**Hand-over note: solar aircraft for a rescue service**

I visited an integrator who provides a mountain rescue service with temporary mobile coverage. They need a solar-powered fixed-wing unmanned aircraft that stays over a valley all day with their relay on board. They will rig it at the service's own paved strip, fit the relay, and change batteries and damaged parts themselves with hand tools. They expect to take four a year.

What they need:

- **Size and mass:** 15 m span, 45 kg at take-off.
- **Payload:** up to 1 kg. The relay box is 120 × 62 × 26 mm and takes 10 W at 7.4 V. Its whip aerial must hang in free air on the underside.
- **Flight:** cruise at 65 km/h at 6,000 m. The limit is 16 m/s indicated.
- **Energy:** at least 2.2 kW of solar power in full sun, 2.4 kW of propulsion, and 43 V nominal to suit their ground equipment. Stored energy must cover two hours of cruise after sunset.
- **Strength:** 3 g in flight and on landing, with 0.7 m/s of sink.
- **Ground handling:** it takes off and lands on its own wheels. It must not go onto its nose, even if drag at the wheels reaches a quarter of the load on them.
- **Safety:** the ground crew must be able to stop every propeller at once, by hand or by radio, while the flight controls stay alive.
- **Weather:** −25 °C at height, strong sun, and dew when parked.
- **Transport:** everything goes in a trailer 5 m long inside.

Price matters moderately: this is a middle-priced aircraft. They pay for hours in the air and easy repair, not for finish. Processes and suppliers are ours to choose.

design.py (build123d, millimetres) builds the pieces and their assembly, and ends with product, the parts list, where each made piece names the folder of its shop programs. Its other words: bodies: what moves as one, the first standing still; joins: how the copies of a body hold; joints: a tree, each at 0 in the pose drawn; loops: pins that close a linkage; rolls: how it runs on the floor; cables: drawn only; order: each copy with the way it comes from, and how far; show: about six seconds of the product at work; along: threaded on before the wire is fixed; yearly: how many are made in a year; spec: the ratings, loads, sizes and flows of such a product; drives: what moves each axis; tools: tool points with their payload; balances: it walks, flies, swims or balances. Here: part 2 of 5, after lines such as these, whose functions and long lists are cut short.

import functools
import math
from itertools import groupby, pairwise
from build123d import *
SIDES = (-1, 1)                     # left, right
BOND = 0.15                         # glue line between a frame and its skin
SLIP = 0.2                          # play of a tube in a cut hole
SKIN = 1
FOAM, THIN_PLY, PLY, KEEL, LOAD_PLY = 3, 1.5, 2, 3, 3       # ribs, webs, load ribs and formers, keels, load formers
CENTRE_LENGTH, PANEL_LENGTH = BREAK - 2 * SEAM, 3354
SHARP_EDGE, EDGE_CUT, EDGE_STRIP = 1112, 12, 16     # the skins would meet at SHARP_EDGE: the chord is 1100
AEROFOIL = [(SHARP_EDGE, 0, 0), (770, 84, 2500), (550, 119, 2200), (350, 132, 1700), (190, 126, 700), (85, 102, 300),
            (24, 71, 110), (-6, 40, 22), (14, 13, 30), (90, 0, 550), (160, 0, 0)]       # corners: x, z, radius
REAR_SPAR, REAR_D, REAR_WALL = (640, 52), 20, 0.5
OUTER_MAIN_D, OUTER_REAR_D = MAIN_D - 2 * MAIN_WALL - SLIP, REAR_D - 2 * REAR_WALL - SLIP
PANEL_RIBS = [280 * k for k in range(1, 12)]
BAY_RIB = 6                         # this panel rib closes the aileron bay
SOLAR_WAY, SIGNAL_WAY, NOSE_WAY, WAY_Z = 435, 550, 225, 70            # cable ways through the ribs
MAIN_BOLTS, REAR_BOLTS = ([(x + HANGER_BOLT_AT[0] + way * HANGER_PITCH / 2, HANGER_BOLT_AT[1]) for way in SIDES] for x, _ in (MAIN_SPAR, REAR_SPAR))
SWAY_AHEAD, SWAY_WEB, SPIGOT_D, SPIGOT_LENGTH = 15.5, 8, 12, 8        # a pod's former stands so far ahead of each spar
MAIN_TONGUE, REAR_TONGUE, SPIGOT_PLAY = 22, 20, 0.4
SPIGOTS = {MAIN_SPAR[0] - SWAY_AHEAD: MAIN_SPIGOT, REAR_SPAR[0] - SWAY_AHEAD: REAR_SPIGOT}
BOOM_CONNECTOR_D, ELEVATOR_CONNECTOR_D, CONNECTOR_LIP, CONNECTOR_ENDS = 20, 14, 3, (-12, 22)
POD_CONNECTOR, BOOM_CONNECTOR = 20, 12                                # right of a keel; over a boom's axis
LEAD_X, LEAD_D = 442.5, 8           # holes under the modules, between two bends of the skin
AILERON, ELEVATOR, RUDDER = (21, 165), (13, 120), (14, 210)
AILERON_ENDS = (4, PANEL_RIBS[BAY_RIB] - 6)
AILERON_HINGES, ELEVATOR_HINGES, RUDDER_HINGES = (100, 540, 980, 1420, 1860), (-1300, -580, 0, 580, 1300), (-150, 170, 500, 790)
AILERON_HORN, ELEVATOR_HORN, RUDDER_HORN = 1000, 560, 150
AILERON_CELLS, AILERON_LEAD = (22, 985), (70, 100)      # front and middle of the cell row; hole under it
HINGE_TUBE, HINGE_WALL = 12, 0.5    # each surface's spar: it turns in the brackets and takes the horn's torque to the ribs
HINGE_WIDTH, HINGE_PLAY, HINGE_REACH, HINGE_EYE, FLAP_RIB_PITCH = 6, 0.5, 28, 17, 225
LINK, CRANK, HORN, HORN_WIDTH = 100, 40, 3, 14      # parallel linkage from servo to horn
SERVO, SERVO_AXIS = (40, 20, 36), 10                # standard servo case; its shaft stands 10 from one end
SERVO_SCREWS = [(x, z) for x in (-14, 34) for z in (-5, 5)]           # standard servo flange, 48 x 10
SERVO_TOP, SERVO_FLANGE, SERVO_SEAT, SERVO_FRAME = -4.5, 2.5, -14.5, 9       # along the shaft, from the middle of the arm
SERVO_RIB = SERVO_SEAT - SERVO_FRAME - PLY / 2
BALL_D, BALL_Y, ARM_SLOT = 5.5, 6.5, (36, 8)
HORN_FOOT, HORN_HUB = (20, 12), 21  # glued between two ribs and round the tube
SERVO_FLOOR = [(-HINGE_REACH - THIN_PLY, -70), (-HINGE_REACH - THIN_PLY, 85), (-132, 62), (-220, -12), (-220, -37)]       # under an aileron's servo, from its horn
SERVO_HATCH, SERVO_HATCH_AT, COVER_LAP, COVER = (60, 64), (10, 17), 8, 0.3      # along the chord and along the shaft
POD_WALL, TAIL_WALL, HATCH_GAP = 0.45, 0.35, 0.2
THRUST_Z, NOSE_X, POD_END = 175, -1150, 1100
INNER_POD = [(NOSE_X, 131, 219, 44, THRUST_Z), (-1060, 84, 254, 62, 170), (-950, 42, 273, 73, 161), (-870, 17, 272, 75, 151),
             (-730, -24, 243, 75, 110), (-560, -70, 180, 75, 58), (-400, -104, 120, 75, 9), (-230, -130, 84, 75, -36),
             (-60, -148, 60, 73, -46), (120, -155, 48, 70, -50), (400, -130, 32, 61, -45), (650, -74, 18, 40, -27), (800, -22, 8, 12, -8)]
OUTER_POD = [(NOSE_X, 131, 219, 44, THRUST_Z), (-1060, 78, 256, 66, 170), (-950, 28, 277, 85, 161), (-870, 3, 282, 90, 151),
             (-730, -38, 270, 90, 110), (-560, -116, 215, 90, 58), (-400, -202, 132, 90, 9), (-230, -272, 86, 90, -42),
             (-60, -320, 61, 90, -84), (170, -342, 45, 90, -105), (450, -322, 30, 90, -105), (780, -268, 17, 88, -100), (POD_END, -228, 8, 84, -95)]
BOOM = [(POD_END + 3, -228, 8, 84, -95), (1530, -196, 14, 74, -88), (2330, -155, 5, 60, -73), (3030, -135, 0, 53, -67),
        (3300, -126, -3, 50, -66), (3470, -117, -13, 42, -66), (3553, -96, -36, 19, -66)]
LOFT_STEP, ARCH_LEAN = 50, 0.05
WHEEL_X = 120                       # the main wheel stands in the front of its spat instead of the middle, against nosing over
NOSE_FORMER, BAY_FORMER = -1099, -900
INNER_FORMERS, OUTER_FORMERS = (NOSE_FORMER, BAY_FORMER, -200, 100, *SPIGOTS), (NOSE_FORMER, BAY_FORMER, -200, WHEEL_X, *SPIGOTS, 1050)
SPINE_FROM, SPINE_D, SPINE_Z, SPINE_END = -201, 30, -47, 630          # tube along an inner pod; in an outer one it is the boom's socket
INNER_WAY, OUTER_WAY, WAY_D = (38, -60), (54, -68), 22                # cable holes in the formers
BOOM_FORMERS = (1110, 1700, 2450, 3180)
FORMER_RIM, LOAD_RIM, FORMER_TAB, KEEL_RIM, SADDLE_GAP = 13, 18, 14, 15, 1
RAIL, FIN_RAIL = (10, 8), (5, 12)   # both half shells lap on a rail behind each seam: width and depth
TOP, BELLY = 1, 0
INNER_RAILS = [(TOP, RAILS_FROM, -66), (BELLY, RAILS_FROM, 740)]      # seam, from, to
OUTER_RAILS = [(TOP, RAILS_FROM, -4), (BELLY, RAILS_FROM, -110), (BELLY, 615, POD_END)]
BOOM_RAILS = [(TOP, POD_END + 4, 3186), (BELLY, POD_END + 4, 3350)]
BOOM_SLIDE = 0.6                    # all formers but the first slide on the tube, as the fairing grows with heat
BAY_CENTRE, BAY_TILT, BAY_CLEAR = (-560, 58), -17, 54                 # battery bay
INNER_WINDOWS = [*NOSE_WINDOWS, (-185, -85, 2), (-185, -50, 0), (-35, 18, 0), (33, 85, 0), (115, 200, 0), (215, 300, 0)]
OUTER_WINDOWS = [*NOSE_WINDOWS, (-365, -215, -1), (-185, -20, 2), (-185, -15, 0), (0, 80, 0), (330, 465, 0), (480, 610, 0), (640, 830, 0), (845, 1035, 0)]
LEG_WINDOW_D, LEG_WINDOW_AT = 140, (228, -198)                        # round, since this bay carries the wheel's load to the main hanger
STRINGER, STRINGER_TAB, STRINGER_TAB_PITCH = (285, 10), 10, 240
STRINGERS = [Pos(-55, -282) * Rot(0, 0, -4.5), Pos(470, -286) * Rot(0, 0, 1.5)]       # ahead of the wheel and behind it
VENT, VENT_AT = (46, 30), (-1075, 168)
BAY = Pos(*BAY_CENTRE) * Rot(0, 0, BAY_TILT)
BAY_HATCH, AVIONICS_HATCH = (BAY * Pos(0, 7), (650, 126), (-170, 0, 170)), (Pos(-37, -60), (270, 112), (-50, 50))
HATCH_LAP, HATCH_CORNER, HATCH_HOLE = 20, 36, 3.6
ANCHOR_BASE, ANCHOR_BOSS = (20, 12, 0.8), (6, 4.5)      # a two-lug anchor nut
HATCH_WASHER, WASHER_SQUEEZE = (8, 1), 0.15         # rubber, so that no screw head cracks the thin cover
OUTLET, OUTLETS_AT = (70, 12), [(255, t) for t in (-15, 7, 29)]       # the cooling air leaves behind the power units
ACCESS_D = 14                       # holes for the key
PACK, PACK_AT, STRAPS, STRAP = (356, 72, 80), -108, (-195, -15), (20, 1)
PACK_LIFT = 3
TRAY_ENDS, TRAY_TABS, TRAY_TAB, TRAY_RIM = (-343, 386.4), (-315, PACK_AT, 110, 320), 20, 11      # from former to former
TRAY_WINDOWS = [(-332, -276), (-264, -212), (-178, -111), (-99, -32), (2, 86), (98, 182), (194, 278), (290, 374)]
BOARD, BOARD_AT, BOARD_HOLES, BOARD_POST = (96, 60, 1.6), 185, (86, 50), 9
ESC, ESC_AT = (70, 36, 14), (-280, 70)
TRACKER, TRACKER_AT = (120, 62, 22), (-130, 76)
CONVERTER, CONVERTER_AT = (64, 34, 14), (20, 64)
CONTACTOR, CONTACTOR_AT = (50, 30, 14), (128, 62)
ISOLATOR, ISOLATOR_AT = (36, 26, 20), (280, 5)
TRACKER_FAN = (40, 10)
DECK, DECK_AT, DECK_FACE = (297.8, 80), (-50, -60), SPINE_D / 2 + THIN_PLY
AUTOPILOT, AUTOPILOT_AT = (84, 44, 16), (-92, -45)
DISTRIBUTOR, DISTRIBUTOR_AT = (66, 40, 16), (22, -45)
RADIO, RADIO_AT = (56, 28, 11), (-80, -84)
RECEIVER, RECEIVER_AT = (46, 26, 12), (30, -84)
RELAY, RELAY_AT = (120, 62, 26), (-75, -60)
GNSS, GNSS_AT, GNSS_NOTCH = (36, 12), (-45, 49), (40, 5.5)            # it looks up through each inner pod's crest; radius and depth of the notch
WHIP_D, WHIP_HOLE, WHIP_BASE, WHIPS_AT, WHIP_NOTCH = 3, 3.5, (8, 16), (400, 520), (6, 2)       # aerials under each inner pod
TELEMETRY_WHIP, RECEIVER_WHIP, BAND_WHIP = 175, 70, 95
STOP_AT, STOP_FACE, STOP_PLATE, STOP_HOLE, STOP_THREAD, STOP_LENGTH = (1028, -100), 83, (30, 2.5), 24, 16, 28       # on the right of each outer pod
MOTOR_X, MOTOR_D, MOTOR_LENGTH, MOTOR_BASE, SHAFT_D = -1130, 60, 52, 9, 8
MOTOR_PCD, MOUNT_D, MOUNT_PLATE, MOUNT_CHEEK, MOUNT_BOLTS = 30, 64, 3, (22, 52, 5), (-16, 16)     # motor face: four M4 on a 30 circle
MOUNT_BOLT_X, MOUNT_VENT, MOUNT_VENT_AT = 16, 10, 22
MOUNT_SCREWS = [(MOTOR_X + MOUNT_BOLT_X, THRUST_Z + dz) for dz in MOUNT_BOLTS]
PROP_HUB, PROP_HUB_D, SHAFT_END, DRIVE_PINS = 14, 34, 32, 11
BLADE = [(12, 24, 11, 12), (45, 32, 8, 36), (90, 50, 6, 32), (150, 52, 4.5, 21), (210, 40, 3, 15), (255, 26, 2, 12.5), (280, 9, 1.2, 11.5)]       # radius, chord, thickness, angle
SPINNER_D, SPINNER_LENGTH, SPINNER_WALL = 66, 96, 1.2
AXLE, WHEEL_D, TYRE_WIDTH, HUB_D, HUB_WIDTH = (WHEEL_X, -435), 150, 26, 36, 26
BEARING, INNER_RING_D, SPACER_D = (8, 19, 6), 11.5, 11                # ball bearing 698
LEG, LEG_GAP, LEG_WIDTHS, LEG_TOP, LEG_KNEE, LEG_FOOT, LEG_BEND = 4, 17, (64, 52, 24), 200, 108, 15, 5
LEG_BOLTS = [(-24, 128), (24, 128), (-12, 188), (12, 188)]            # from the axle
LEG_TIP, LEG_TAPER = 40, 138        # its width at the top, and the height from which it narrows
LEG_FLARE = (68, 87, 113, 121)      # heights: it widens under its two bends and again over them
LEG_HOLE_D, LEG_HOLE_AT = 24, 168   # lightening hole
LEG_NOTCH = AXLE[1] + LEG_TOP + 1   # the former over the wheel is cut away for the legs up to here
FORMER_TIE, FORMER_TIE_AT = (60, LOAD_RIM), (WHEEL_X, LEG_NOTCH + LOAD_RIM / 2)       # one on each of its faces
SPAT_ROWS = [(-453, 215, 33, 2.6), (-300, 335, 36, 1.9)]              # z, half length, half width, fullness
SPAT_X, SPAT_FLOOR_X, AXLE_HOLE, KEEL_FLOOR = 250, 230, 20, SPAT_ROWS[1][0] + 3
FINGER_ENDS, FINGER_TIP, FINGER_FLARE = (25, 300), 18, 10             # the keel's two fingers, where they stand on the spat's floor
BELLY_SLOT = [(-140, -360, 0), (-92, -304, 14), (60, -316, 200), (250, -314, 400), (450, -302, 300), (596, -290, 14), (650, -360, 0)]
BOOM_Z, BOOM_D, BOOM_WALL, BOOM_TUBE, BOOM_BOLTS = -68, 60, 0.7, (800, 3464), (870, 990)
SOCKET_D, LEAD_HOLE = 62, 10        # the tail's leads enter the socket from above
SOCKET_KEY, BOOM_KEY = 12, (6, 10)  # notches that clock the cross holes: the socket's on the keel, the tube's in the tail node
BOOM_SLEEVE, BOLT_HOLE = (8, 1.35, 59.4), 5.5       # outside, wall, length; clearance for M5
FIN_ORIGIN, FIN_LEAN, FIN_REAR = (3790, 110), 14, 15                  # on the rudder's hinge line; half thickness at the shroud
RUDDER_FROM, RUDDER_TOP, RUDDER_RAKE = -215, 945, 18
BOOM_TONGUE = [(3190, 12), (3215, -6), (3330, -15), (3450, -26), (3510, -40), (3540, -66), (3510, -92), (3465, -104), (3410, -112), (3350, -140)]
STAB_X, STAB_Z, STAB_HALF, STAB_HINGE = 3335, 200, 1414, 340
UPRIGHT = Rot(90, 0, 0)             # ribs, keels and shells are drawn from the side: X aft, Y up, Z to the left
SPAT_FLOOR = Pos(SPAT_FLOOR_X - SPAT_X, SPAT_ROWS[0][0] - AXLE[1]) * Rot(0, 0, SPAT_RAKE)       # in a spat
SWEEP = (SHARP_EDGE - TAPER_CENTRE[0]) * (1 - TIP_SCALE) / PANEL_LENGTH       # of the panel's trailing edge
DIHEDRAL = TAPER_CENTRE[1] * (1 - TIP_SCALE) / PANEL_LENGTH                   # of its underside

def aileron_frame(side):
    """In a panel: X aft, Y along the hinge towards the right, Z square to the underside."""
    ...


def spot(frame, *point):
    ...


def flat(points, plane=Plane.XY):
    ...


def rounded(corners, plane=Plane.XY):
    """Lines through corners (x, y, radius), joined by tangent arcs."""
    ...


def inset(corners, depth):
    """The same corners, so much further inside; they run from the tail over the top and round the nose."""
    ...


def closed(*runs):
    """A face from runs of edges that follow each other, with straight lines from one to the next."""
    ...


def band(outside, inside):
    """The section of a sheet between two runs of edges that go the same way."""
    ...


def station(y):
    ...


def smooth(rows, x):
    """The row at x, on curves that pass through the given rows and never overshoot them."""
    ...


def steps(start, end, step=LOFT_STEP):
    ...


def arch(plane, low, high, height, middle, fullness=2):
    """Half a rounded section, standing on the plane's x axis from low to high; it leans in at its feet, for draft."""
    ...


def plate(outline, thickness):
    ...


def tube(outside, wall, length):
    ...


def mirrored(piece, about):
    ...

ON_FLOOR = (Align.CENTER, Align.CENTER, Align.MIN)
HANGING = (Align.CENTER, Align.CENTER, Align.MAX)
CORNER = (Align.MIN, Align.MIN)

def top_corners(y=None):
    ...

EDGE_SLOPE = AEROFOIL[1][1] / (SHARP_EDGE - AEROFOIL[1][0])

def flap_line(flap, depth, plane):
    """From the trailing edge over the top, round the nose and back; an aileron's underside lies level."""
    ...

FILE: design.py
def flap_skin(flap, start, end, hinges, horns):
    """One sheet, glued shut along its trailing edge."""
    with BuildPart() as skin:
        extrude(band(*(flap_line(flap, depth, station(start)) for depth in (0, SKIN))), end - start, dir=(0, 1, 0))
        for places, width, behind in ((hinges, HINGE_WIDTH + 2 * HINGE_PLAY, HINGE_TUBE / 2), (horns, HORN + 0.6, (HORN_WIDTH + 1) / 2)):
            with Locations([(behind, y) for y in places]):      # slots right round the nose
                Box(3 * flap[0], width, 3 * flap[0], align=(Align.MAX, Align.CENTER, Align.CENTER), mode=Mode.SUBTRACT)
    return skin.part


@functools.cache
def make_right_aileron():
    with BuildPart() as aileron:
        add(flap_skin(AILERON, -10, AILERON_ENDS[1] + 50, AILERON_HINGES, [AILERON_HORN]))
        with Locations(Rot(0, 0, -math.degrees(math.atan(SWEEP))) * Pos(0, AILERON_ENDS[0])):      # its ends lie along the ribs
            Box(1000, AILERON_ENDS[1] - AILERON_ENDS[0], 100, align=(Align.CENTER, Align.MIN, Align.CENTER), mode=Mode.INTERSECT)
        with Locations(AILERON_LEAD):
            Cylinder(LEAD_D / 2, 100, align=ON_FLOOR, mode=Mode.SUBTRACT)
    return aileron.part


def make_left_aileron():
    return mirrored(make_right_aileron(), Plane.XZ)


ELEVATOR_HALF = STAB_HALF - 3
RUDDER_CUT = Pos(0, RUDDER_TOP) * Rot(0, 0, RUDDER_RAKE) * Rot(-90, 0, 0)       # Z is square to the raked top


def make_elevator():
    return flap_skin(ELEVATOR, -ELEVATOR_HALF, ELEVATOR_HALF, ELEVATOR_HINGES, [side * ELEVATOR_HORN for side in SIDES])


def make_rudder():
    with BuildPart() as rudder:
        add(flap_skin(RUDDER, RUDDER_FROM, RUDDER_TOP + RUDDER[1], RUDDER_HINGES, [RUDDER_HORN]))
        split(bisect_by=Plane(RUDDER_CUT), keep=Keep.BOTTOM)
    return rudder.part


def make_rudder_cap():
    with BuildSketch() as outline:
        add(closed(flap_line((RUDDER[0], round(RUDDER[1] / math.cos(math.radians(RUDDER_RAKE)))), 0, Plane.XY)))
    return plate(outline.sketch, FOAM)


def flap_rib(flap):
    with BuildSketch() as outline:
        add(closed(flap_line(flap, SKIN + BOND, Plane.XY)))
        Circle((HINGE_TUBE + SLIP) / 2, mode=Mode.SUBTRACT)
    return plate(outline.sketch, THIN_PLY)


def make_aileron_rib():
    return flap_rib(AILERON)


def make_elevator_rib():
    return flap_rib(ELEVATOR)


def make_rudder_rib():
    return flap_rib(RUDDER)


AILERON_TUBE, RUDDER_TUBE = (8, AILERON_ENDS[1] + 4), (RUDDER_FROM, RUDDER_TOP - 15)


def make_aileron_tube():
    return tube(HINGE_TUBE, HINGE_WALL, AILERON_TUBE[1] - AILERON_TUBE[0])


def make_elevator_tube():
    return tube(HINGE_TUBE, HINGE_WALL, 2 * ELEVATOR_HALF)


def make_rudder_tube():
    return tube(HINGE_TUBE, HINGE_WALL, RUDDER_TUBE[1] - RUDDER_TUBE[0])


def make_hinge_bracket():
    """Drawn from the side, with its eye on the origin."""
    with BuildPart() as bracket:
        with BuildSketch():
            Circle(HINGE_EYE / 2)
            Rectangle(HINGE_REACH, 7, align=(Align.MAX, Align.CENTER))
        extrude(amount=HINGE_WIDTH / 2, both=True)
        with Locations((-HINGE_REACH, 0)):
            Box(2, 22, 24, align=(Align.MIN, Align.CENTER, Align.CENTER))
        Cylinder((HINGE_TUBE + 0.3) / 2, HINGE_WIDTH, mode=Mode.SUBTRACT)
        chamfer(bracket.edges().filter_by(GeomType.CIRCLE).filter_by(lambda e: e.radius < HINGE_TUBE / 2 + 1), 0.4)
    return bracket.part


def make_horn():
    with BuildSketch() as outline:
        SlotCenterPoint((0, -CRANK / 2), (0, 0), HORN_WIDTH)
        SlotCenterPoint((HORN_FOOT[0] / 2, 0), (0, 0), HORN_FOOT[1])
        Circle(HORN_HUB / 2)
        Circle((HINGE_TUBE + SLIP) / 2, mode=Mode.SUBTRACT)
        with Locations((0, -CRANK)):
            Circle(1.6, mode=Mode.SUBTRACT)
    return plate(outline.sketch, HORN)


AILERON_WEB = (4, (PANEL_RIBS[BAY_RIB] - FOAM / 2) * math.hypot(1, SWEEP, DIHEDRAL) + HINGE_REACH * SWEEP,
               round(2 * AILERON[0] + 1.1 + HINGE_REACH * EDGE_SLOPE - SKIN - 2 * BOND, 1))      # from, to the bay's rib, height
AILERON_LEAD_Z = 17
WEB_SLOTS = (205, 410, 635, 775, 1195, 1335, 1560, 1765)      # between the ribs and the hinges


def make_aileron_web():
    start, end, height = AILERON_WEB
    low, high = -AILERON[0], height - AILERON[0]
    with BuildSketch() as outline:
        Polygon((start, low), (end + low * DIHEDRAL, low), (end + high * DIHEDRAL, high), (start, high), align=None)
        with Locations((AILERON_LEAD[1], AILERON_LEAD_Z)):
            Circle(3.5, mode=Mode.SUBTRACT)
        with Locations([(y, 3) for y in WEB_SLOTS]):
            SlotOverall(110, 26, mode=Mode.SUBTRACT)
    return plate(outline.sketch, THIN_PLY)


def servo_window(x):
    with BuildSketch() as window:
        with Locations((x + SERVO[0] / 2 - SERVO_AXIS, 0)):
            Rectangle(SERVO[0] + 0.6, SERVO[1] + 0.6)
    return window.sketch


def make_aileron_servo_rib():
    """Square to the hinge. It is threaded on the rear spar, stands on the servo's floor, and reaches the upper skin and the web."""
    def crossing(root, tip):
        """Where a line from the panel's root to its tip passes through the rib."""
        a, b = (spot(aileron_frame(1).inverse(), at[0], y, at[1]) for at, y in ((root, 0), (tip, PANEL_LENGTH)))
        point = a + (b - a) * (AILERON_HORN + SERVO_RIB - a.Y) / (b.Y - a.Y)
        return point.X, point.Z, *root[2:]

    spar = crossing(REAR_SPAR, REAR_SPAR)
    skin_line = rounded(list(map(crossing, *(inset(top_corners(y), SKIN + BOND / 2) for y in (0, PANEL_LENGTH)))))
    front, rear, floor = SERVO_FLOOR[-1][0], -HINGE_REACH - THIN_PLY, THIN_PLY - AILERON[0]
    with BuildSketch() as outline:
        add(closed(skin_line, [Edge.make_line(((skin_line[-1] @ 1).X, -50), ((skin_line[0] @ 0).X, -50))]))
        with Locations((front, floor)):
            Rectangle(rear - front, 200, align=CORNER, mode=Mode.INTERSECT)
        with Locations(spar):
            Circle((OUTER_REAR_D + 2 * SLIP) / 2, mode=Mode.SUBTRACT)
        with Locations(((spar[0] - LINK) / 2 - 3, 15)):
            Circle(22, mode=Mode.SUBTRACT)
        add(servo_window(-LINK), mode=Mode.SUBTRACT)
    return plate(outline.sketch, PLY)


def make_servo_floor():
    """Braces the servo's rib to the web against the pushrod's pull beside it, and carries the film round the servo's opening."""
    with BuildSketch() as outline:
        Polygon(*SERVO_FLOOR, align=None)
        with Locations((SERVO_HATCH_AT[0] - LINK, SERVO_HATCH_AT[1])):
            RectangleRounded(*SERVO_HATCH, COVER_LAP, mode=Mode.SUBTRACT)
    return plate(outline.sketch, THIN_PLY)


# Servo pieces: the shaft along Z through the origin, X aft, the arm towards -Y

def make_servo_frame():
    with BuildPart() as frame:
        with BuildSketch(Plane.XY.offset(SERVO_SEAT)):
            with Locations((SERVO[0] / 2 - SERVO_AXIS, 0)):
                RectangleRounded(SERVO[0] + 20, SERVO[1] + 5, 3)
            add(servo_window(0), mode=Mode.SUBTRACT)
            with Locations(SERVO_SCREWS):
                Circle(1.15, mode=Mode.SUBTRACT)
        extrude(amount=-SERVO_FRAME)
    return frame.part


def make_servo_cover():
    """Drawn from outside; the arm's slot runs out aft, so that it slides off without undoing the linkage."""
    with BuildSketch() as outline:
        with Locations(SERVO_HATCH_AT):
            RectangleRounded(*(size + 2 * COVER_LAP for size in SERVO_HATCH), 2 * COVER_LAP)
        with Locations((SERVO_HATCH[0] / 2, 0)):
            SlotOverall(ARM_SLOT[0] + SERVO_HATCH[0], ARM_SLOT[1], mode=Mode.SUBTRACT)
    return plate(outline.sketch, COVER)


def make_servo_case():
    with BuildPart() as case:
        with Locations((SERVO[0] / 2 - SERVO_AXIS, 0, SERVO_TOP)):
            Box(*SERVO, align=HANGING)
        fillet(case.edges().filter_by(Axis.Z), 1.5)
        with BuildSketch(Plane.XY.offset(SERVO_SEAT)):
            with Locations((SERVO[0] / 2 - SERVO_AXIS, 0)):
                RectangleRounded(SERVO[0] + 15, SERVO[1] - 1, 2)
            with Locations(SERVO_SCREWS):
                Circle(1.7, mode=Mode.SUBTRACT)
        extrude(amount=SERVO_FLANGE)
        with Locations((0, 0, SERVO_TOP)):
            Cylinder(6.5, 1.5, align=ON_FLOOR)
            Cylinder(3.03, 16, mode=Mode.SUBTRACT)
    return case.part


def make_servo_arm():
    with BuildPart() as arm:
        with BuildSketch():
            SlotCenterPoint((0, -CRANK / 2), (0, 0), 8)
            Circle(6)
            with Locations((0, -CRANK)):
                Circle(1.55, mode=Mode.SUBTRACT)
        extrude(amount=HORN / 2, both=True)
        Cylinder(3, 12, align=HANGING)          # 25-tooth spline
    return arm.part


def make_ball_stud():
    with BuildPart() as stud:
        with Locations((0, 0, HORN / 2)):
            Cylinder(1.5, 8, align=HANGING)     # M3
            Cylinder(2.6, 1.5, align=ON_FLOOR)
            Cylinder(1.3, BALL_Y - HORN / 2, align=ON_FLOOR)
        with Locations((0, 0, BALL_Y)):
            Sphere(BALL_D / 2)
    return stud.part


SOCKET_THREAD = (13, 23)


def make_ball_socket():
    with BuildPart() as socket:
        Cylinder(4.5, 3.6)
        with BuildSketch(Plane.YZ.offset(3.5)):
            Circle(2.6)
        extrude(amount=SOCKET_THREAD[1] - 3.5)
        Sphere(BALL_D / 2 + 0.04, mode=Mode.SUBTRACT)
        with BuildSketch(Plane.YZ.offset(SOCKET_THREAD[0])):
            Circle(1.5)                         # M3
        extrude(amount=20, mode=Mode.SUBTRACT)
    return socket.part


PUSHROD = 70


def make_jam_nut():
    with BuildPart() as nut:
        with BuildSketch():
            RegularPolygon(2.75, 6, major_radius=False)
            Circle(1.5, mode=Mode.SUBTRACT)
        extrude(amount=2.4)
    return nut.part


def make_pushrod():
    with BuildPart() as rod:
        Cylinder(1.5, PUSHROD, align=HANGING)
    return rod.part


# ================================================================ pods and booms: X aft, Y up, Z to the left

def pod_row(rows, x, depth=0):
    """Bottom, top, half width and widest line at x, so far under the outer surface."""
    here, ahead, behind = (smooth(rows, x + dx) for dx in (0, -1, 1))
    bottom, top, width = (here[k] + way * depth * math.hypot(1, (behind[k] - ahead[k]) / 2) for k, way in ((1, 1), (2, -1), (3, -1)))
    return bottom, top, width, here[4]


def pod_arch(rows, x, depth=0):
    return arch(Plane.YZ.offset(x), *pod_row(rows, x, depth))


def half_width(rows, x, y, depth=0):
    """Of the section at x, at the height y."""
    bottom, top, width, middle = pod_row(rows, x, depth)
    rise = 1
    for _ in range(8):
        rise = math.sqrt(1 - ((y - middle) / ((top - middle if y > middle else middle - bottom) - ARCH_LEAN * width * rise)) ** 2)
    return width * rise


SEAM_FACE = Plane.XY.offset(BOND / 2)   # where a half shell is glued to its fellow


def half_shell(rows, outer, inner, ends=None):
    with BuildPart() as shell:
        loft([band([pod_arch(rows, x, outer)], [pod_arch(rows, x, inner)]) for x in steps(*(ends or (rows[0][0], rows[-1][0])))])
        split(bisect_by=SEAM_FACE)
    return shell.part


def saddle_line():
    """The wing's seat, from above its nose to behind its trailing edge."""
    (x, z, _), *rest = inset([*AEROFOIL[6:-1], (SHARP_EDGE + 40, 0, 0)], -SADDLE_GAP)
    return rounded([(x + 30, z + 31, 0), *rest])


def saddle():
    line = saddle_line()
    return closed(line, [Edge.make_line(((line[-1] @ 1).X, 150), ((line[0] @ 0).X, 150))])


def vent():
    with BuildSketch() as opening:
        with Locations(VENT_AT):
            SlotOverall(*VENT)
    return opening.sketch


def hatch_outline(hatch, lap=0):
    frame, (length, height), _ = hatch
    with BuildSketch() as outline:
        with Locations(frame):
            RectangleRounded(length - 2 * lap, height - 2 * lap, HATCH_CORNER - lap)
    return outline.sketch


def hatch_screws(hatch):
    """In the middle of the lap, all round."""
    frame, (length, height), along = hatch
    places = [*[(way * (length - HATCH_LAP) / 2, 0) for way in SIDES], *[(s, way * (height - HATCH_LAP) / 2) for way in SIDES for s in along]]
    return [tuple(spot(frame, *place))[:2] for place in places]


def hatches(rows):
    return [BAY_HATCH, *[AVIONICS_HATCH] * (rows is INNER_POD)]


def outlets():
    with BuildSketch() as slots:
        with Locations([BAY * Pos(*at) for at in OUTLETS_AT]):
            SlotOverall(*OUTLET)
    return slots.sketch


def pod_holes(rows, right):
    """Places and diameters. The key reaches the screws of the motor mount and the hangers, and the boom's cross bolts."""
    keys = [*(MOUNT_SCREWS + MAIN_BOLTS + REAR_BOLTS) * right, *[(x, BOOM_Z) for x in BOOM_BOLTS] * (rows is OUTER_POD)]
    return [*[(at, ACCESS_D) for at in keys], *[(STOP_AT, STOP_HOLE)] * (right and rows is OUTER_POD),
            *[(at, HATCH_HOLE) for hatch in hatches(rows) * right for at in hatch_screws(hatch)]]


def crest_notch(seam, x, radius, depth):
    """Corners of a round notch in an inner pod's seam; both halves together leave a hole."""
    way, (ahead, crest, behind) = SIDES[seam], (smooth(INNER_POD, x + dx)[1 + seam] for dx in (-1, 0, 1))
    frame, apex = Pos(x, crest) * Rot(0, 0, math.degrees(math.atan((behind - ahead) / 2))), radius * (math.sqrt(2) - 1) + depth
    return [(*tuple(spot(frame, way * u, way * (abs(u) - apex)))[:2], radius) for u in (radius + 6, 0, -radius - 6)]


def pod_notches(rows):
    return [BELLY_SLOT] if rows is OUTER_POD else [crest_notch(TOP, GNSS_AT[0], *GNSS_NOTCH), *[crest_notch(BELLY, x, *WHIP_NOTCH) for x in WHIPS_AT]]


def pod_shell(rows, right):
    """One half of a pod, built as a left half and mirrored for the right; the right one has the hatches and most of the holes for the key."""
    with BuildSketch() as openings:
        add([saddle(), vent(), *[closed(rounded(corners)) for corners in pod_notches(rows)], *[hatch_outline(hatch, HATCH_LAP) for hatch in hatches(rows) * right]])
        for at, d in pod_holes(rows, right):
            with Locations(at):
                Circle(d / 2)
    with BuildPart() as shell:
        add(half_shell(rows, 0, POD_WALL))
        extrude(openings.sketch, 200, dir=(0, 0, 1), both=True, mode=Mode.SUBTRACT)
    return mirrored(shell.part, Plane.XY) if right else shell.part


def make_inner_pod_left():
    return pod_shell(INNER_POD, False)


def make_inner_pod_right():
    return pod_shell(INNER_POD, True)


def make_outer_pod_left():
    return pod_shell(OUTER_POD, False)


def make_outer_pod_right():
    return pod_shell(OUTER_POD, True)


def hatch_ends(hatch):
    """The pod's sections next before and behind it."""
    box = hatch_outline(hatch).bounding_box()
    return math.floor(box.min.X / LOFT_STEP) * LOFT_STEP, math.ceil(box.max.X / LOFT_STEP + 0.1) * LOFT_STEP


def hatch_cover(rows, hatch):
    """Screwed all round to anchor nuts, so that it closes the shell again."""
    with BuildSketch() as outline:
        add(hatch_outline(hatch))
        with Locations(hatch_screws(hatch)):
            Circle(HATCH_HOLE / 2, mode=Mode.SUBTRACT)
        if hatch is BAY_HATCH:
            add(outlets(), mode=Mode.SUBTRACT)
    with BuildPart() as cover:
        add(half_shell(rows, -HATCH_GAP - POD_WALL, -HATCH_GAP, hatch_ends(hatch)))
        extrude(outline.sketch, 200, dir=(0, 0, 1), mode=Mode.INTERSECT)
    return mirrored(cover.part, Plane.XY)


def make_inner_hatch():
    return hatch_cover(INNER_POD, BAY_HATCH)


def make_outer_hatch():
    return hatch_cover(OUTER_POD, BAY_HATCH)


def make_avionics_hatch():
    return hatch_cover(INNER_POD, AVIONICS_HATCH)


def screw_seat(rows, x, y, depth):
    """On the axis of a hatch screw, so far under the right shell's face; Z points out, X aft."""
    slopes = [(half_width(rows, x - dx, y - dy) - half_width(rows, x + dx, y + dy)) / 2 for dx, dy in ((1, 0), (0, 1))]
    out, under_cover = Vector(*slopes, -1).normalized(), pod_arch(rows, x, -HATCH_GAP / 2).intersect(station(y)).vertex()
    return Plane((x, y, -under_cover.Z), x_dir=Vector(1, 0, 0) - out * out.X, z_dir=out).location * Pos(0, 0, (half_width(rows, x, y, -HATCH_GAP / 2) - half_width(rows, x, y, depth)) * out.Z)


def make_anchor_nut():
    (length, width, thickness), (boss, height) = ANCHOR_BASE, ANCHOR_BOSS
    with BuildPart() as nut:
        with BuildSketch():
            SlotOverall(length, width)
        extrude(amount=-thickness)
        Cylinder(boss / 2, height, align=HANGING)
        Cylinder(1.5, height, align=HANGING, mode=Mode.SUBTRACT)        # M3
    return nut.part


def make_hatch_washer():
    return tube(HATCH_WASHER[0], (HATCH_WASHER[0] - 3) / 2, HATCH_WASHER[1])


def rail_height(rows, seam, x, depth=0):
    """Of the face of a seam's rail that the shells lap on, or so much further in."""
    wall, way = BOND + (TAIL_WALL if rows is BOOM else POD_WALL), SIDES[seam]
    row = pod_row(rows, x, wall)
    rise = RAIL[0] / 2 / row[2]
    return row[3] + way * (abs(row[seam] - row[3]) - ARCH_LEAN * RAIL[0] / 2) * math.sqrt(1 - rise ** 2) + pod_row(rows, x, wall + depth)[seam] - row[seam]


def rail_line(rows, seam, depth=0):
    points = [(x, rail_height(rows, seam, x, depth)) for x in steps(rows[0][0], rows[-1][0])]
    return Edge.make_spline(flat(points), parameters=list(range(len(points))))


def rail(rows, seam, start, end):
    with BuildSketch() as outline:
        add(band([rail_line(rows, seam)], [rail_line(rows, seam, RAIL[1])]))
        with Locations((start, -500)):
            Rectangle(end - start, 1000, align=CORNER, mode=Mode.INTERSECT)
    return plate(outline.sketch, RAIL[0])


def make_inner_rail(k):
    with BuildPart() as strip:
        add(rail(INNER_POD, *INNER_RAILS[k]))
        if INNER_RAILS[k][0] == BELLY:
            with Locations([whip_foot(x) for x in WHIPS_AT]):
                Cylinder(WHIP_HOLE / 2, 50, rotation=(90, 0, 0), mode=Mode.SUBTRACT)
    return strip.part


def make_outer_rail(k):
    return rail(OUTER_POD, *OUTER_RAILS[k])


def make_boom_rail(k):
    return rail(BOOM, *BOOM_RAILS[k])


def rail_notches(rows, rails, x, thickness):
    """In a former at x."""
    with BuildSketch() as notches:
        for seam, start, end in rails:
            if start < x < end:
                floor = min(SIDES[seam] * rail_height(rows, seam, x + way * thickness / 2, RAIL[1] + BOND) for way in SIDES)
                with Locations((0, SIDES[seam] * (floor + RAIL[1]))):
                    Rectangle(RAIL[0] + SLIP, 2 * RAIL[1])
    return notches.faces()


def spine(rows):
    """Diameter, height and end of the tube that carries a pod in yaw and roll."""
    return (SOCKET_D, BOOM_Z, POD_END) if rows is OUTER_POD else (SPINE_D, SPINE_Z, SPINE_END)


def cable_way(rows):
    return OUTER_WAY if rows is OUTER_POD else INNER_WAY


def former_thickness(x):
    return LOAD_PLY if x == WHEEL_X or x in SPIGOTS else PLY


def tab_height(rows, x):
    """Where a former's tab enters the keel: under the spine if there is room, or else over it."""
    if x < SPINE_FROM:
        return round(smooth(rows, x)[4])
    d, z, _ = spine(rows)
    under = z - d / 2 - KEEL_RIM - FORMER_TAB / 2
    return under if under - FORMER_TAB > rail_height(rows, BELLY, x, RAIL[1]) else (z + d / 2) / 2

def keel_window(rows, start, end, place):
    (d, z, _), corners = spine(rows), []
    for x in (start, end):
        bottom, top = (rail_height(rows, seam, x, RAIL[1] + KEEL_RIM) for seam in (BELLY, TOP))
        bay = BAY_CENTRE[1] + (x - BAY_CENTRE[0]) * math.tan(math.radians(BAY_TILT))
        bottom = max(bottom, KEEL_FLOOR + KEEL_RIM)
        low, high = {1: (bay + BAY_CLEAR, top), -1: (bottom, bay - BAY_CLEAR - 4), 2: (z + d / 2 + KEEL_RIM, top), 0: (bottom, z - d / 2 - KEEL_RIM if x > SPINE_FROM else top)}[place]
        corners.append([(x, round(low)), (x, round(high))])
    with BuildSketch() as window:
        Polygon(corners[0][0], *corners[1], corners[0][1], align=None)
        fillet(window.vertices(), 8)
    return window.sketch


TRAY_MIDDLE = -(PACK[1] + THIN_PLY) / 2


def keel_outline(rows, formers, windows):
    """Its edges carry the rails, which tie it to the shells from end to end."""
    front, end = MOTOR_X + MOUNT_PLATE, POD_END if rows is OUTER_POD else REAR_SPAR[0] + 70
    (d, z, spine_end), spine_start = spine(rows), SPINE_FROM + SOCKET_KEY * (rows is OUTER_POD)
    with BuildSketch() as keel:
        add(band(*[[rail_line(rows, seam, RAIL[1] + BOND / 2)] for seam in (BELLY, TOP)]))
        with Locations((front, KEEL_FLOOR)):
            Rectangle(end - front, 1000, align=CORNER, mode=Mode.INTERSECT)
        add([saddle(), *[keel_window(rows, *window) for window in windows]], mode=Mode.SUBTRACT)
        with Locations(BAY * Pos(PACK_AT, PACK_LIFT / 2)):
            Rectangle(PACK[0] + 2, PACK[1] + PACK_LIFT, mode=Mode.SUBTRACT)
        with Locations([BAY * Pos(s, TRAY_MIDDLE - THIN_PLY / 2) for s in TRAY_TABS]):
            Rectangle(TRAY_TAB + SLIP, PLY + SLIP, align=(Align.CENTER, Align.MIN), mode=Mode.SUBTRACT)
        with Locations((spine_start, z)):
            Rectangle(spine_end - spine_start + SLIP, d + SLIP, align=(Align.MIN, Align.CENTER), mode=Mode.SUBTRACT)
        with Locations([BAY * Pos(s, -PACK[1] / 2) for s in STRAPS]):
            Rectangle(STRAP[0] + 3, 2 * THIN_PLY + 4 * STRAP[1], mode=Mode.SUBTRACT)
        for x in formers:
            with Locations((x, tab_height(rows, x))):
                Rectangle(former_thickness(x) + SLIP, FORMER_TAB + SLIP, mode=Mode.SUBTRACT)
        with Locations(MOUNT_SCREWS):
            Circle(2.25, mode=Mode.SUBTRACT)
        with Locations(MAIN_BOLTS + REAR_BOLTS):
            Circle(BOLT_HOLE / 2, mode=Mode.SUBTRACT)
    return keel.sketch


def whip_foot(x):
    """Where an aerial's base stands, just over the belly rail."""
    return x, math.ceil(rail_height(INNER_POD, BELLY, x + WHIP_BASE[0] / 2, RAIL[1] + BOND))


def make_inner_keel():
    with BuildSketch() as keel:
        add(keel_outline(INNER_POD, INNER_FORMERS, INNER_WINDOWS))
        with Locations(GNSS_AT):
            Rectangle(GNSS[0] + 2, GNSS[1], align=(Align.CENTER, Align.MIN), mode=Mode.SUBTRACT)
        with Locations([whip_foot(x) for x in WHIPS_AT]):
            Rectangle(WHIP_BASE[0] + SLIP, 2 * WHIP_BASE[1], mode=Mode.SUBTRACT)
    return plate(keel.sketch, KEEL)


def make_outer_keel():
    def on_floor(x):
        return tuple(spot(Pos(SPAT_X, AXLE[1]) * SPAT_FLOOR, x - SPAT_FLOOR_X, FOAM))[:2]

    front, rear = FINGER_ENDS
    front_finger = [(front - FINGER_FLARE, KEEL_FLOOR + 1), on_floor(front), on_floor(WHEEL_X)]
    rear_finger = [(rear - FINGER_TIP - FINGER_FLARE, KEEL_FLOOR), on_floor(rear - FINGER_TIP), on_floor(rear), (rear + FINGER_FLARE, KEEL_FLOOR + 1)]
    with BuildSketch() as keel:
        add(keel_outline(OUTER_POD, OUTER_FORMERS, OUTER_WINDOWS))
        Polygon(*front_finger, (WHEEL_X, AXLE[1] + WHEEL_D / 3), *rear_finger, align=None)       # two fingers carry the spat
        fillet(keel.vertices().sort_by_distance(rear_finger[0])[0], 8)
        with Locations(LEG_WINDOW_AT):
            Circle(LEG_WINDOW_D / 2, mode=Mode.SUBTRACT)
        with Locations(AXLE):
            Circle(WHEEL_D / 2 + 5, mode=Mode.SUBTRACT)
        with Locations([(AXLE[0] + dx, AXLE[1] + dz) for dx, dz in LEG_BOLTS]):
            Circle(BOLT_HOLE / 2, mode=Mode.SUBTRACT)
        with Locations(STRINGERS), GridLocations(STRINGER_TAB_PITCH, 0, 2, 1):
            Rectangle(STRINGER_TAB + SLIP, PLY + SLIP, mode=Mode.SUBTRACT)
        with Locations(FORMER_TIE_AT):
            Rectangle(LOAD_PLY + 2 * PLY + SLIP, FORMER_TIE[1] + SLIP, mode=Mode.SUBTRACT)
    return plate(keel.sketch, KEEL)


def make_keel_stringer():
    """X along it, Y out from the keel's middle. It is glued on edge to the keel's left face, where its two tabs place it."""
    with BuildSketch() as outline:
        with Locations((0, KEEL / 2)):
            Rectangle(*STRINGER, align=(Align.CENTER, Align.MIN))
        with GridLocations(STRINGER_TAB_PITCH, 0, 2, 1):
            Rectangle(STRINGER_TAB, KEEL)
    return plate(outline.sketch, PLY)


FORMER_PLANE = Plane((0, 0, 0), x_dir=(0, 1, 0), z_dir=(0, 0, -1))       # an arch stands on Y and rises along X


def former_face(rows, x, thickness, depth):
    """Half the section that both faces of a former keep within."""
    a, b = (pod_row(rows, x + dx, depth) for dx in (-thickness / 2, thickness / 2))
    return closed([arch(FORMER_PLANE, max(a[0], b[0]), min(a[1], b[1]), min(a[2], b[2]), (a[3] + b[3]) / 2)])


def former(rows, x):
    """Half a bulkhead; its tab enters the keel, and sets it to the hangers' screw holes."""
    (d, z, _), thickness = spine(rows), former_thickness(x)
    rim, high = LOAD_RIM if thickness == LOAD_PLY else FORMER_RIM, -SADDLE_GAP if x > 0 else 400
    low = max(LEG_NOTCH if x == WHEEL_X else KEEL_FLOOR, pod_row(rows, x)[0]) + rim
    under, over = z - d / 2 - rim, z + d / 2 + rim
    spans = [(low, high)] if x < SPINE_FROM else [(low, under), *[(over, high)] * (x < 0)]
    if x == BAY_FORMER:                 # a bar across it takes the end of the battery's tray
        tray = round(spot(BAY, TRAY_ENDS[0], TRAY_MIDDLE).Y)
        spans = [(low, tray - rim / 2), (tray + rim / 2, high)]
    with BuildSketch() as outline:
        add(former_face(rows, x, thickness, POD_WALL + (0.02 if thickness == LOAD_PLY else BOND / 2)))       # load formers fit closer
        with Locations((KEEL / 2, KEEL_FLOOR)):
            Rectangle(200, high - KEEL_FLOOR, align=CORNER, mode=Mode.INTERSECT)
        for bottom, top in [span for span in spans if span[1] - span[0] > 50]:
            with BuildSketch(mode=Mode.PRIVATE) as window:
                add(former_face(rows, x, thickness, rim))
                with Locations((KEEL / 2 + rim, bottom)):
                    Rectangle(200, top - bottom, align=CORNER, mode=Mode.INTERSECT)
            add(window.sketch, mode=Mode.SUBTRACT)
        if x in SPIGOTS:
            with Locations(SPIGOTS[x]):
                Circle((SPIGOT_D + SPIGOT_PLAY) / 2, mode=Mode.SUBTRACT)
        with Locations((0.1, tab_height(rows, x))):
            Rectangle(KEEL, FORMER_TAB, align=(Align.MIN, Align.CENTER))
        for notch in rail_notches(rows, OUTER_RAILS if rows is OUTER_POD else INNER_RAILS, x, thickness):
            add(notch, mode=Mode.SUBTRACT)
        if x > SPINE_FROM:
            with Locations((0, z)):
                Circle((d + SLIP) / 2, mode=Mode.SUBTRACT)
        if 0 < x < SIGNAL_WAY:
            with Locations(cable_way(rows)):
                Circle(WAY_D / 2, mode=Mode.SUBTRACT)
        if x == WHEEL_X:                # bears on the leg, and takes the wheel's side load up to the spine
            with Locations((KEEL / 2 + LEG + BOND, LEG_NOTCH)):
                Rectangle(50, 200, align=(Align.MAX, Align.MAX), mode=Mode.SUBTRACT)
    return plate(outline.sketch, thickness)


def make_inner_former(k):
    return former(INNER_POD, INNER_FORMERS[k])


def make_outer_former(k):
    return former(OUTER_POD, OUTER_FORMERS[k])


def make_former_tie():
    """Passes through the keel and laps on both halves of the former over the wheel, so that the legs can't prise them apart."""
    with BuildSketch() as outline:
        Rectangle(*FORMER_TIE)
    return plate(outline.sketch, PLY)


def make_boom_former(k):
    bottom = pod_row(BOOM, BOOM_FORMERS[k])[0]
    room = BOOM_Z - BOOM_D / 2 - bottom - RAIL[1] - 2 * FORMER_RIM
    with BuildSketch() as outline:
        add(former_face(BOOM, BOOM_FORMERS[k], FOAM, TAIL_WALL + BOND))
        mirror(about=Plane.YZ)
        with Locations((0, BOOM_Z)):
            Circle((BOOM_D + (BOOM_SLIDE if k else SLIP)) / 2, mode=Mode.SUBTRACT)
        add(rail_notches(BOOM, BOOM_RAILS, BOOM_FORMERS[k], FOAM), mode=Mode.SUBTRACT)
        if room > 20:
            with Locations((0, round(bottom + RAIL[1] + FORMER_RIM + room / 2))):
                Circle(math.floor(room / 2), mode=Mode.SUBTRACT)
    return plate(outline.sketch, FOAM)


def tongue_line():
    """The boom's end, cut back round the fin."""
    return rounded([(x, z, 12) for x, z in BOOM_TONGUE])


@functools.cache
def make_boom_left():
    line = tongue_line()
    with BuildPart() as shell:
        add(half_shell(BOOM, 0, TAIL_WALL))
        extrude(closed(line, [Edge.make_line((FIN_ORIGIN[0], (line[-1] @ 1).Y), (FIN_ORIGIN[0], (line[0] @ 0).Y))]), 200, dir=(0, 0, 1), both=True, mode=Mode.SUBTRACT)
    return shell.part


def make_boom_right():
    return mirrored(make_boom_left(), Plane.XY)


def cross_drilled(outside, wall, start, end, hole):
    with BuildPart() as part:
        add(tube(outside, wall, end - start))
        with Locations([Pos(0, 0, x - start) * Rot(0, 90, 0) for x in BOOM_BOLTS]):
            Cylinder(hole / 2, 2 * outside, mode=Mode.SUBTRACT)
    return part.part


SOCKET_WALL = (SOCKET_D - BOOM_D - SLIP) / 2


def make_pod_spine():
    return tube(SPINE_D, REAR_WALL, SPINE_END - SPINE_FROM)


def make_boom_socket():
    with BuildPart() as socket:
        add(cross_drilled(SOCKET_D, SOCKET_WALL, SPINE_FROM, POD_END, BOLT_HOLE))
        Box(KEEL + SLIP, 2 * SOCKET_D, 2 * SOCKET_KEY, mode=Mode.SUBTRACT)
        with Locations(Pos(POD_CONNECTOR, 0, SIGNAL_WAY - SPINE_FROM) * Rot(-90, 0, 0)):
            Cylinder(LEAD_HOLE / 2, SOCKET_D, align=ON_FLOOR, mode=Mode.SUBTRACT)
    return socket.part


def make_boom_sleeve():
    """Glued flush into both walls of the boom's tube; it guides a cross bolt and keeps it from crushing the tubes."""
    return tube(*BOOM_SLEEVE)


def make_boom_tube():
    with BuildPart() as boom:
        add(cross_drilled(BOOM_D, BOOM_WALL, *BOOM_TUBE, BOOM_SLEEVE[0] + SLIP / 2))
        with Locations((0, BOOM_D / 2, BOOM_TUBE[1] - BOOM_TUBE[0])):
            Box(BOOM_KEY[0], BOOM_KEY[0], 2 * BOOM_KEY[1], mode=Mode.SUBTRACT)
    return boom.part


def make_boom_bulkhead():
    """In the tube's mouth; it holds the connector of the tail's leads."""
    with BuildSketch() as outline:
        Circle(BOOM_D / 2 - BOOM_WALL - SLIP / 2)
        with Locations((0, BOOM_CONNECTOR)):
            Circle((BOOM_CONNECTOR_D + SLIP) / 2, mode=Mode.SUBTRACT)
    return plate(outline.sketch, PLY)


# ---- equipment

def battery_tray(rows):
    """Half the bay's floor: X along the bay, Y out from the keel's middle. Glued to keel, shell and both formers, it holds the pack and the keel sideways."""
    def width(s):
        return min(half_width(rows, *tuple(spot(BAY, s, TRAY_MIDDLE + way * THIN_PLY / 2))[:2], POD_WALL + BOND) for way in SIDES)

    with BuildSketch() as outline:
        add(closed([Edge.make_line((TRAY_ENDS[1], KEEL / 2), (TRAY_ENDS[0], KEEL / 2))], [Edge.make_spline([Vector(s, width(s)) for s in steps(*TRAY_ENDS, LOFT_STEP / 2)])]))
        with Locations([(s, 0.1) for s in TRAY_TABS]):
            Rectangle(TRAY_TAB, KEEL, align=(Align.CENTER, Align.MIN))
        with Locations([(s, (PACK[2] + STRAP[1]) / 2) for s in STRAPS]):
            Rectangle(STRAP[0] + 3, 3 * STRAP[1], mode=Mode.SUBTRACT)
        for start, end in TRAY_WINDOWS:
            with Locations((start, KEEL / 2 + TRAY_RIM)):
                RectangleRounded(end - start, math.floor(min(width(start), width(end)) - KEEL / 2) - 2 * TRAY_RIM, 14, align=CORNER, mode=Mode.SUBTRACT)
    return plate(outline.sketch, THIN_PLY)


def make_inner_tray():
    return battery_tray(INNER_POD)


def make_outer_tray():
    return battery_tray(OUTER_POD)


def make_avionics_deck():
    with BuildSketch() as outline:
        Rectangle(*DECK)
        with Locations((0, 18)), GridLocations(56, 0, 5, 1):
            Circle(13, mode=Mode.SUBTRACT)
    return plate(outline.sketch, THIN_PLY)


def make_battery():
    """18650 cells, four abreast (333 x 65 x 74), with the protection board at one end, in 3 of insulation and a shrink sleeve."""
    with BuildPart() as pack:
        Box(*PACK)
        fillet(pack.edges().filter_by(Axis.Y), 9)
    return pack.part


def make_strap():
    with BuildPart() as strap:
        with BuildSketch(Plane.YZ):
            RectangleRounded(PACK[1] + THIN_PLY + 2 * STRAP[1], PACK[2] + 2 * STRAP[1], STRAP[1])
            Rectangle(PACK[1] + THIN_PLY, PACK[2], mode=Mode.SUBTRACT)
        extrude(amount=STRAP[0] / 2, both=True)
    return strap.part


def make_board_cradle():
    with BuildPart() as cradle:
        with BuildSketch():
            Rectangle(BOARD_HOLES[0] + 7, BOARD_HOLES[1] + 7)
            Rectangle(BOARD_HOLES[0] - 7, BOARD_HOLES[1] - 7, mode=Mode.SUBTRACT)
        extrude(amount=6)
        fillet(cradle.edges().filter_by(Axis.Z), 3.4)
        with GridLocations(*BOARD_HOLES, 2, 2):
            Cylinder(3.3, BOARD_POST, align=ON_FLOOR)
            Cylinder(1.15, BOARD_POST, align=ON_FLOOR, mode=Mode.SUBTRACT)
    return cradle.part


def make_power_board():
    with BuildPart() as board:
        with BuildSketch():
            Rectangle(*BOARD[:2])
            with GridLocations(*BOARD_HOLES, 2, 2):
                Circle(1.6, mode=Mode.SUBTRACT)
        extrude(amount=BOARD[2])
    return board.part


def unit(size, fins=0):
    """A bought electronic unit, with a socket at each end."""
    with BuildPart() as case:
        Box(*size, align=ON_FLOOR)
        fillet(case.edges().filter_by(Axis.Z), 3)
        with Locations([(way * size[0] / 2, 0, size[2] / 2) for way in SIDES]):
            Box(4, size[1] * 0.6, size[2] / 2)
        if fins:
            with Locations((0, 0, size[2])), GridLocations(0, size[1] / (fins + 1), 1, fins):
                Box(size[0], 2.5, 6, mode=Mode.SUBTRACT)
    return case.part


def make_motor_controller():
    return unit(ESC, 5)


def make_tracker():
    size, height = TRACKER_FAN
    with BuildPart() as tracker:
        add(unit(TRACKER, 8))
        with BuildSketch(Plane.XY.offset(TRACKER[2])):      # its fan
            RectangleRounded(size, size, 3)
            Circle(size / 2 - 1.5, mode=Mode.SUBTRACT)
            Circle(size / 4)
            Rectangle(size, 2)
        extrude(amount=height)
    return tracker.part


def make_contactor():
    return unit(CONTACTOR, 3)


def make_isolator():
    with BuildPart() as isolator:
        add(unit(ISOLATOR))
        with Locations((0, 0, ISOLATOR[2])):
            Cylinder(6, 6, align=ON_FLOOR)
            Cylinder(2.5, 22, rotation=(0, 15, 0), align=ON_FLOOR)
    return isolator.part


def make_distributor():
    return unit(DISTRIBUTOR)


def make_autopilot():
    return unit(AUTOPILOT)


def make_relay_payload():
    return unit(RELAY, 8)


def make_telemetry_radio():
    return unit(RADIO)


def make_receiver():
    return unit(RECEIVER)


def make_satellite_receiver():
    with BuildPart() as puck:
        Cylinder(GNSS[0] / 2, GNSS[1], align=ON_FLOOR)
        fillet(puck.edges().sort_by(Axis.Z)[-1], 5)
    return puck.part


def whip(length):
    with BuildPart() as aerial:
        Cylinder(WHIP_BASE[0] / 2, WHIP_BASE[1], align=ON_FLOOR)
        Cylinder(WHIP_D / 2, length, align=HANGING)
    return aerial.part


def make_telemetry_aerial():
    return whip(TELEMETRY_WHIP)


def make_receiver_aerial():
    return whip(RECEIVER_WHIP)


def make_band_aerial():
    return whip(BAND_WHIP)


def make_stop_bracket():
    """Glued to the last former of an outer pod; the button's axis is Z, and it bears at Z = 0."""
    (size, thickness), foot = STOP_PLATE, OUTER_FORMERS[-1] - PLY / 2 - STOP_AT[0]
    with BuildPart() as bracket:
        with BuildSketch():
            Circle(size / 2)
            Rectangle(foot, size, align=(Align.MIN, Align.CENTER))
            Circle(STOP_THREAD / 2 + SLIP, mode=Mode.SUBTRACT)
        extrude(amount=-thickness)
        with BuildSketch(Plane.YZ.offset(foot)):
            Rectangle(size, size, align=(Align.CENTER, Align.MAX))
        extrude(amount=-thickness)
        with BuildSketch(Plane.XZ.offset(size / 2 - 1), Plane.XZ.offset(1 - size / 2)):     # gussets
            Polygon((0, 0), (foot, -size), (foot, 0), align=None)
        extrude(amount=1, both=True)
    return bracket.part


def make_stop_button():
    with BuildPart() as button:
        Cylinder(STOP_THREAD / 2 - 1, STOP_LENGTH, align=HANGING)
        Cylinder(STOP_THREAD / 2, 10, align=HANGING)        # M16 x 1
        Cylinder(STOP_THREAD / 2 + 1.5, 3, align=ON_FLOOR)
        Cylinder(5, 7, align=ON_FLOOR)
        with Locations((0, 0, 7)):
            Cylinder(STOP_HOLE / 2 - 1, 6, align=ON_FLOOR)
        fillet(button.edges().sort_by(Axis.Z)[-1], 3)
    return button.part


def make_stop_nut():
    with BuildPart() as nut:
        with BuildSketch():
            RegularPolygon(9.5, 6, major_radius=False)
            Circle(STOP_THREAD / 2, mode=Mode.SUBTRACT)
        extrude(amount=-3)
    return nut.part


def make_converter():
    return unit(CONVERTER, 4)


# ---- propeller drive: Z forward along the shaft, X to the left

MOTOR_SCREWS = [(MOTOR_PCD / 2 * math.cos(math.radians(a)), MOTOR_PCD / 2 * math.sin(math.radians(a))) for a in (45, 135, 225, 315)]
MOTOR_THREAD, SHAFT_THREAD = 7, 12


def mount_cheek():
    with BuildSketch() as cheek:
        with Locations(((KEEL + MOUNT_CHEEK[2]) / 2, 0)):
            RectangleRounded(MOUNT_CHEEK[2], MOUNT_CHEEK[1], 1)
    return cheek.sketch


def make_motor_mount():
    with BuildPart() as mount:
        with BuildSketch():
            Circle(MOUNT_D / 2)
            with Locations(MOTOR_SCREWS):
                Circle(2.25, mode=Mode.SUBTRACT)
            with GridLocations(2 * MOUNT_VENT_AT, 0, 2, 1):
                Circle(MOUNT_VENT / 2, mode=Mode.SUBTRACT)
        extrude(amount=-MOUNT_PLATE)
        with BuildSketch(Plane.XY.offset(-MOUNT_PLATE)):
            add(mount_cheek())
        extrude(amount=-MOUNT_CHEEK[0])
        with Locations([Pos(0, y, -MOUNT_BOLT_X) * Rot(0, 90, 0) for y in MOUNT_BOLTS]):
            Cylinder(2, 20, mode=Mode.SUBTRACT)     # M4
    return mount.part


def make_motor_stator():
    with BuildPart() as stator:
        Cylinder(MOTOR_D / 2 - 1, MOTOR_BASE, align=ON_FLOOR)
        Cylinder(MOTOR_D / 2 - 5, MOTOR_LENGTH - 9, align=ON_FLOOR)
        Cylinder(SHAFT_D / 2 + 0.03, MOTOR_LENGTH, align=ON_FLOOR, mode=Mode.SUBTRACT)
        with Locations(MOTOR_SCREWS):
            Cylinder(2, MOTOR_THREAD + 1, align=ON_FLOOR, mode=Mode.SUBTRACT)       # M4
    return stator.part


def make_motor_rotor():
    with BuildPart() as rotor:
        with BuildSketch(Plane.XZ):
            Polygon((0, 2), (SHAFT_D / 2, 2), (SHAFT_D / 2, MOTOR_LENGTH - 8.7), (MOTOR_D / 2 - 4.5, MOTOR_LENGTH - 8.7), (MOTOR_D / 2 - 4.5, MOTOR_BASE + 1),
                    (MOTOR_D / 2, MOTOR_BASE + 1), (MOTOR_D / 2, MOTOR_LENGTH - 7), (PROP_HUB_D / 2, MOTOR_LENGTH - 2), (PROP_HUB_D / 2, MOTOR_LENGTH),
                    (SHAFT_D / 2, MOTOR_LENGTH), (SHAFT_D / 2, MOTOR_LENGTH + SHAFT_END), (0, MOTOR_LENGTH + SHAFT_END), align=None)
        revolve(axis=Axis.Z)
        with Locations((0, 0, MOTOR_LENGTH)), GridLocations(0, 2 * DRIVE_PINS, 1, 2):
            Cylinder(1.5, 5, align=ON_FLOOR)        # drive pins
        with Locations((0, 0, MOTOR_LENGTH - 8.7)), PolarLocations(21, 6):
            Cylinder(3, 10, align=ON_FLOOR, mode=Mode.SUBTRACT)     # cooling holes
        with Locations((0, 0, MOTOR_LENGTH + SHAFT_END)):
            Cylinder(2, SHAFT_THREAD, align=HANGING, mode=Mode.SUBTRACT)        # M4 for the spinner
    return rotor.part


@functools.cache
def make_right_hand_propeller():
    with BuildPart() as blade:
        for radius, chord, thickness, angle in BLADE:
            with BuildSketch(Plane.YZ.offset(radius)):
                with Locations((0, PROP_HUB / 2)):
                    Ellipse(chord / 2, thickness / 2, rotation=angle)
        loft()
    with BuildPart() as propeller:
        with PolarLocations(0, 2):
            add(blade.part)
        with Locations((0, 0, -20)):
            Cylinder(MOTOR_D / 2 + 1, 20, align=ON_FLOOR, mode=Mode.SUBTRACT)
        Cylinder(PROP_HUB_D / 2, PROP_HUB, align=ON_FLOOR)
        Cylinder(SHAFT_D / 2 + 0.05, PROP_HUB, align=ON_FLOOR, mode=Mode.SUBTRACT)
        with GridLocations(0, 2 * DRIVE_PINS, 1, 2):
            Cylinder(1.55, 6, align=ON_FLOOR, mode=Mode.SUBTRACT)
    return propeller.part


def make_left_hand_propeller():
    return mirrored(make_right_hand_propeller(), Plane.XZ)


SPINNER_SEAT = 4


def make_spinner():
    """Its boss is centred over the shaft's end; the screw lies at the bottom of a well in the tip."""
    r, wall, seat = SPINNER_D / 2, SPINNER_WALL, SHAFT_END + SPINNER_SEAT
    bore, skirt = (SHAFT_D + SLIP) / 2, SHAFT_END - 5
    with BuildPart() as spinner:
        with BuildSketch(Plane.XZ):
            with BuildLine():
                ThreePointArc((r, 1), (0.75 * r, 0.55 * SPINNER_LENGTH), (6.5, SPINNER_LENGTH))
                Polyline((6.5, SPINNER_LENGTH), (4, SPINNER_LENGTH), (4, seat), (2.25, seat), (2.25, SHAFT_END), (bore, SHAFT_END), (bore, skirt),
                         (bore + 2, skirt), (bore + 2, seat), (4 + wall, seat + 2), (4 + wall, SPINNER_LENGTH - wall))
                ThreePointArc((4 + wall, SPINNER_LENGTH - wall), (0.75 * r - 1.1 * wall, 0.55 * SPINNER_LENGTH), (r - wall, 1))
                Line((r - wall, 1), (r, 1))
            make_face()
        revolve(axis=Axis.Z)
        with BuildSketch(Plane.YZ):
            RectangleRounded(34, 2 * (PROP_HUB + 5), 8)     # clears the blade roots
        extrude(amount=SPINNER_D, both=True, mode=Mode.SUBTRACT)
    return spinner.part


# ---- undercarriage: X aft, Y up, Z along the axle

def spat_arch(k, depth=0, plane=None):
    """Round the floor (0) or the top (1)."""
    z, length, width, fullness = SPAT_ROWS[k]
    plane = plane or Plane((Pos(0, z - AXLE[1]) if k else SPAT_FLOOR) * UPRIGHT)
    return arch(plane, 1.3 * depth - length, length - 1.3 * depth, width - depth, 0, fullness)


def make_left_spat():
    with BuildPart() as spat:
        loft([band([spat_arch(k)], [spat_arch(k, POD_WALL)]) for k in (0, 1)], ruled=True)
        split(bisect_by=SEAM_FACE)
        with Locations((WHEEL_X - SPAT_X, 0)):
            Cylinder(AXLE_HOLE / 2, 200, mode=Mode.SUBTRACT)
    return spat.part


def make_right_spat():
    return mirrored(make_left_spat(), Plane.XY)


def make_spat_floor():
    with BuildSketch() as outline:
        add(closed([spat_arch(0, POD_WALL + BOND, Plane.XY)]))
        mirror(about=Plane.XZ)
        with Locations((WHEEL_X - SPAT_FLOOR_X, 0)):
            RectangleRounded(WHEEL_D + 6, TYRE_WIDTH + 8, TYRE_WIDTH / 2, mode=Mode.SUBTRACT)
    return plate(outline.sketch, FOAM)


LEG_STEP = LEG_GAP - KEEL / 2


def leg_corners():
    """The face that lies on the keel, seen from behind: height over the axle, distance from the keel's middle, radius."""
    return [(LEG_TOP, KEEL / 2, 0), (LEG_KNEE, KEEL / 2, LEG_BEND + LEG), (LEG_KNEE - LEG_STEP, LEG_GAP, LEG_BEND), (-LEG_FOOT, LEG_GAP, 0)]


def make_wheel_leg():
    near = leg_corners()
    far = [(y, z, 2 * LEG_BEND + LEG - radius if radius else 0) for (y, z, _), (_, _, radius) in zip(inset(near, -LEG), near)]
    wide, middle, narrow = (width / 2 for width in LEG_WIDTHS)
    with BuildPart() as leg:
        extrude(band(rounded(near, Plane.YZ), rounded(far, Plane.YZ)), wide, dir=(1, 0, 0), both=True)
        with BuildSketch() as outline:
            edge = [(narrow, -LEG_FOOT), *zip((narrow, middle, middle, wide), LEG_FLARE), (wide, LEG_TAPER), (LEG_TIP / 2, LEG_TOP)]
            Polygon(*edge, *[(-x, y) for x, y in edge[::-1]], align=None)
            fillet(outline.vertices(), 8)
            Circle(4.1, mode=Mode.SUBTRACT)
            with Locations((0, LEG_HOLE_AT)):
                Circle(LEG_HOLE_D / 2, mode=Mode.SUBTRACT)
            with Locations(LEG_BOLTS):
                Circle(2.75, mode=Mode.SUBTRACT)
        extrude(amount=2 * LEG_GAP, mode=Mode.INTERSECT)
    return leg.part


HUB_BORE, HUB_FLANGE, HUB_SEAT, HUB_CHAMFER = 16, (42, 2), BEARING[1] - 0.01, 0.4


def make_wheel_hub():
    with BuildPart() as hub:
        Cylinder(HUB_D / 2, HUB_WIDTH)
        with Locations((0, 0, -HUB_WIDTH / 2)):
            Cylinder(HUB_FLANGE[0] / 2, HUB_FLANGE[1], align=ON_FLOOR)
        Cylinder(HUB_BORE / 2, HUB_WIDTH, mode=Mode.SUBTRACT)
        with Locations([(0, 0, way * (HUB_WIDTH - BEARING[2]) / 2) for way in SIDES]):
            Cylinder(HUB_SEAT / 2, BEARING[2], mode=Mode.SUBTRACT)
        chamfer(hub.edges().filter_by(GeomType.CIRCLE).filter_by(lambda e: abs(e.arc_center.Z) > HUB_WIDTH / 2 - 0.1), HUB_CHAMFER)
    return hub.part


def make_tyre():
    with BuildPart() as tyre:
        Cylinder(WHEEL_D / 2, TYRE_WIDTH)
        fillet(tyre.edges().filter_by(GeomType.CIRCLE), TYRE_WIDTH / 2 - 2)
        Cylinder(HUB_D / 2 + 0.03, TYRE_WIDTH, mode=Mode.SUBTRACT)
        with Locations((0, 0, -HUB_WIDTH / 2)):
            Cylinder(HUB_FLANGE[0] / 2 + 0.2, HUB_FLANGE[1], align=ON_FLOOR, mode=Mode.SUBTRACT)
    return tyre.part


SPACER_BORE, SPACER_COLLAR, SPACER_NOSE = 8.2, 16, 1
INNER_SPACER, OUTER_SPACER = HUB_WIDTH - 2 * BEARING[2], LEG_GAP - HUB_WIDTH / 2


def make_inner_spacer():
    return tube(SPACER_D, (SPACER_D - SPACER_BORE) / 2, INNER_SPACER)
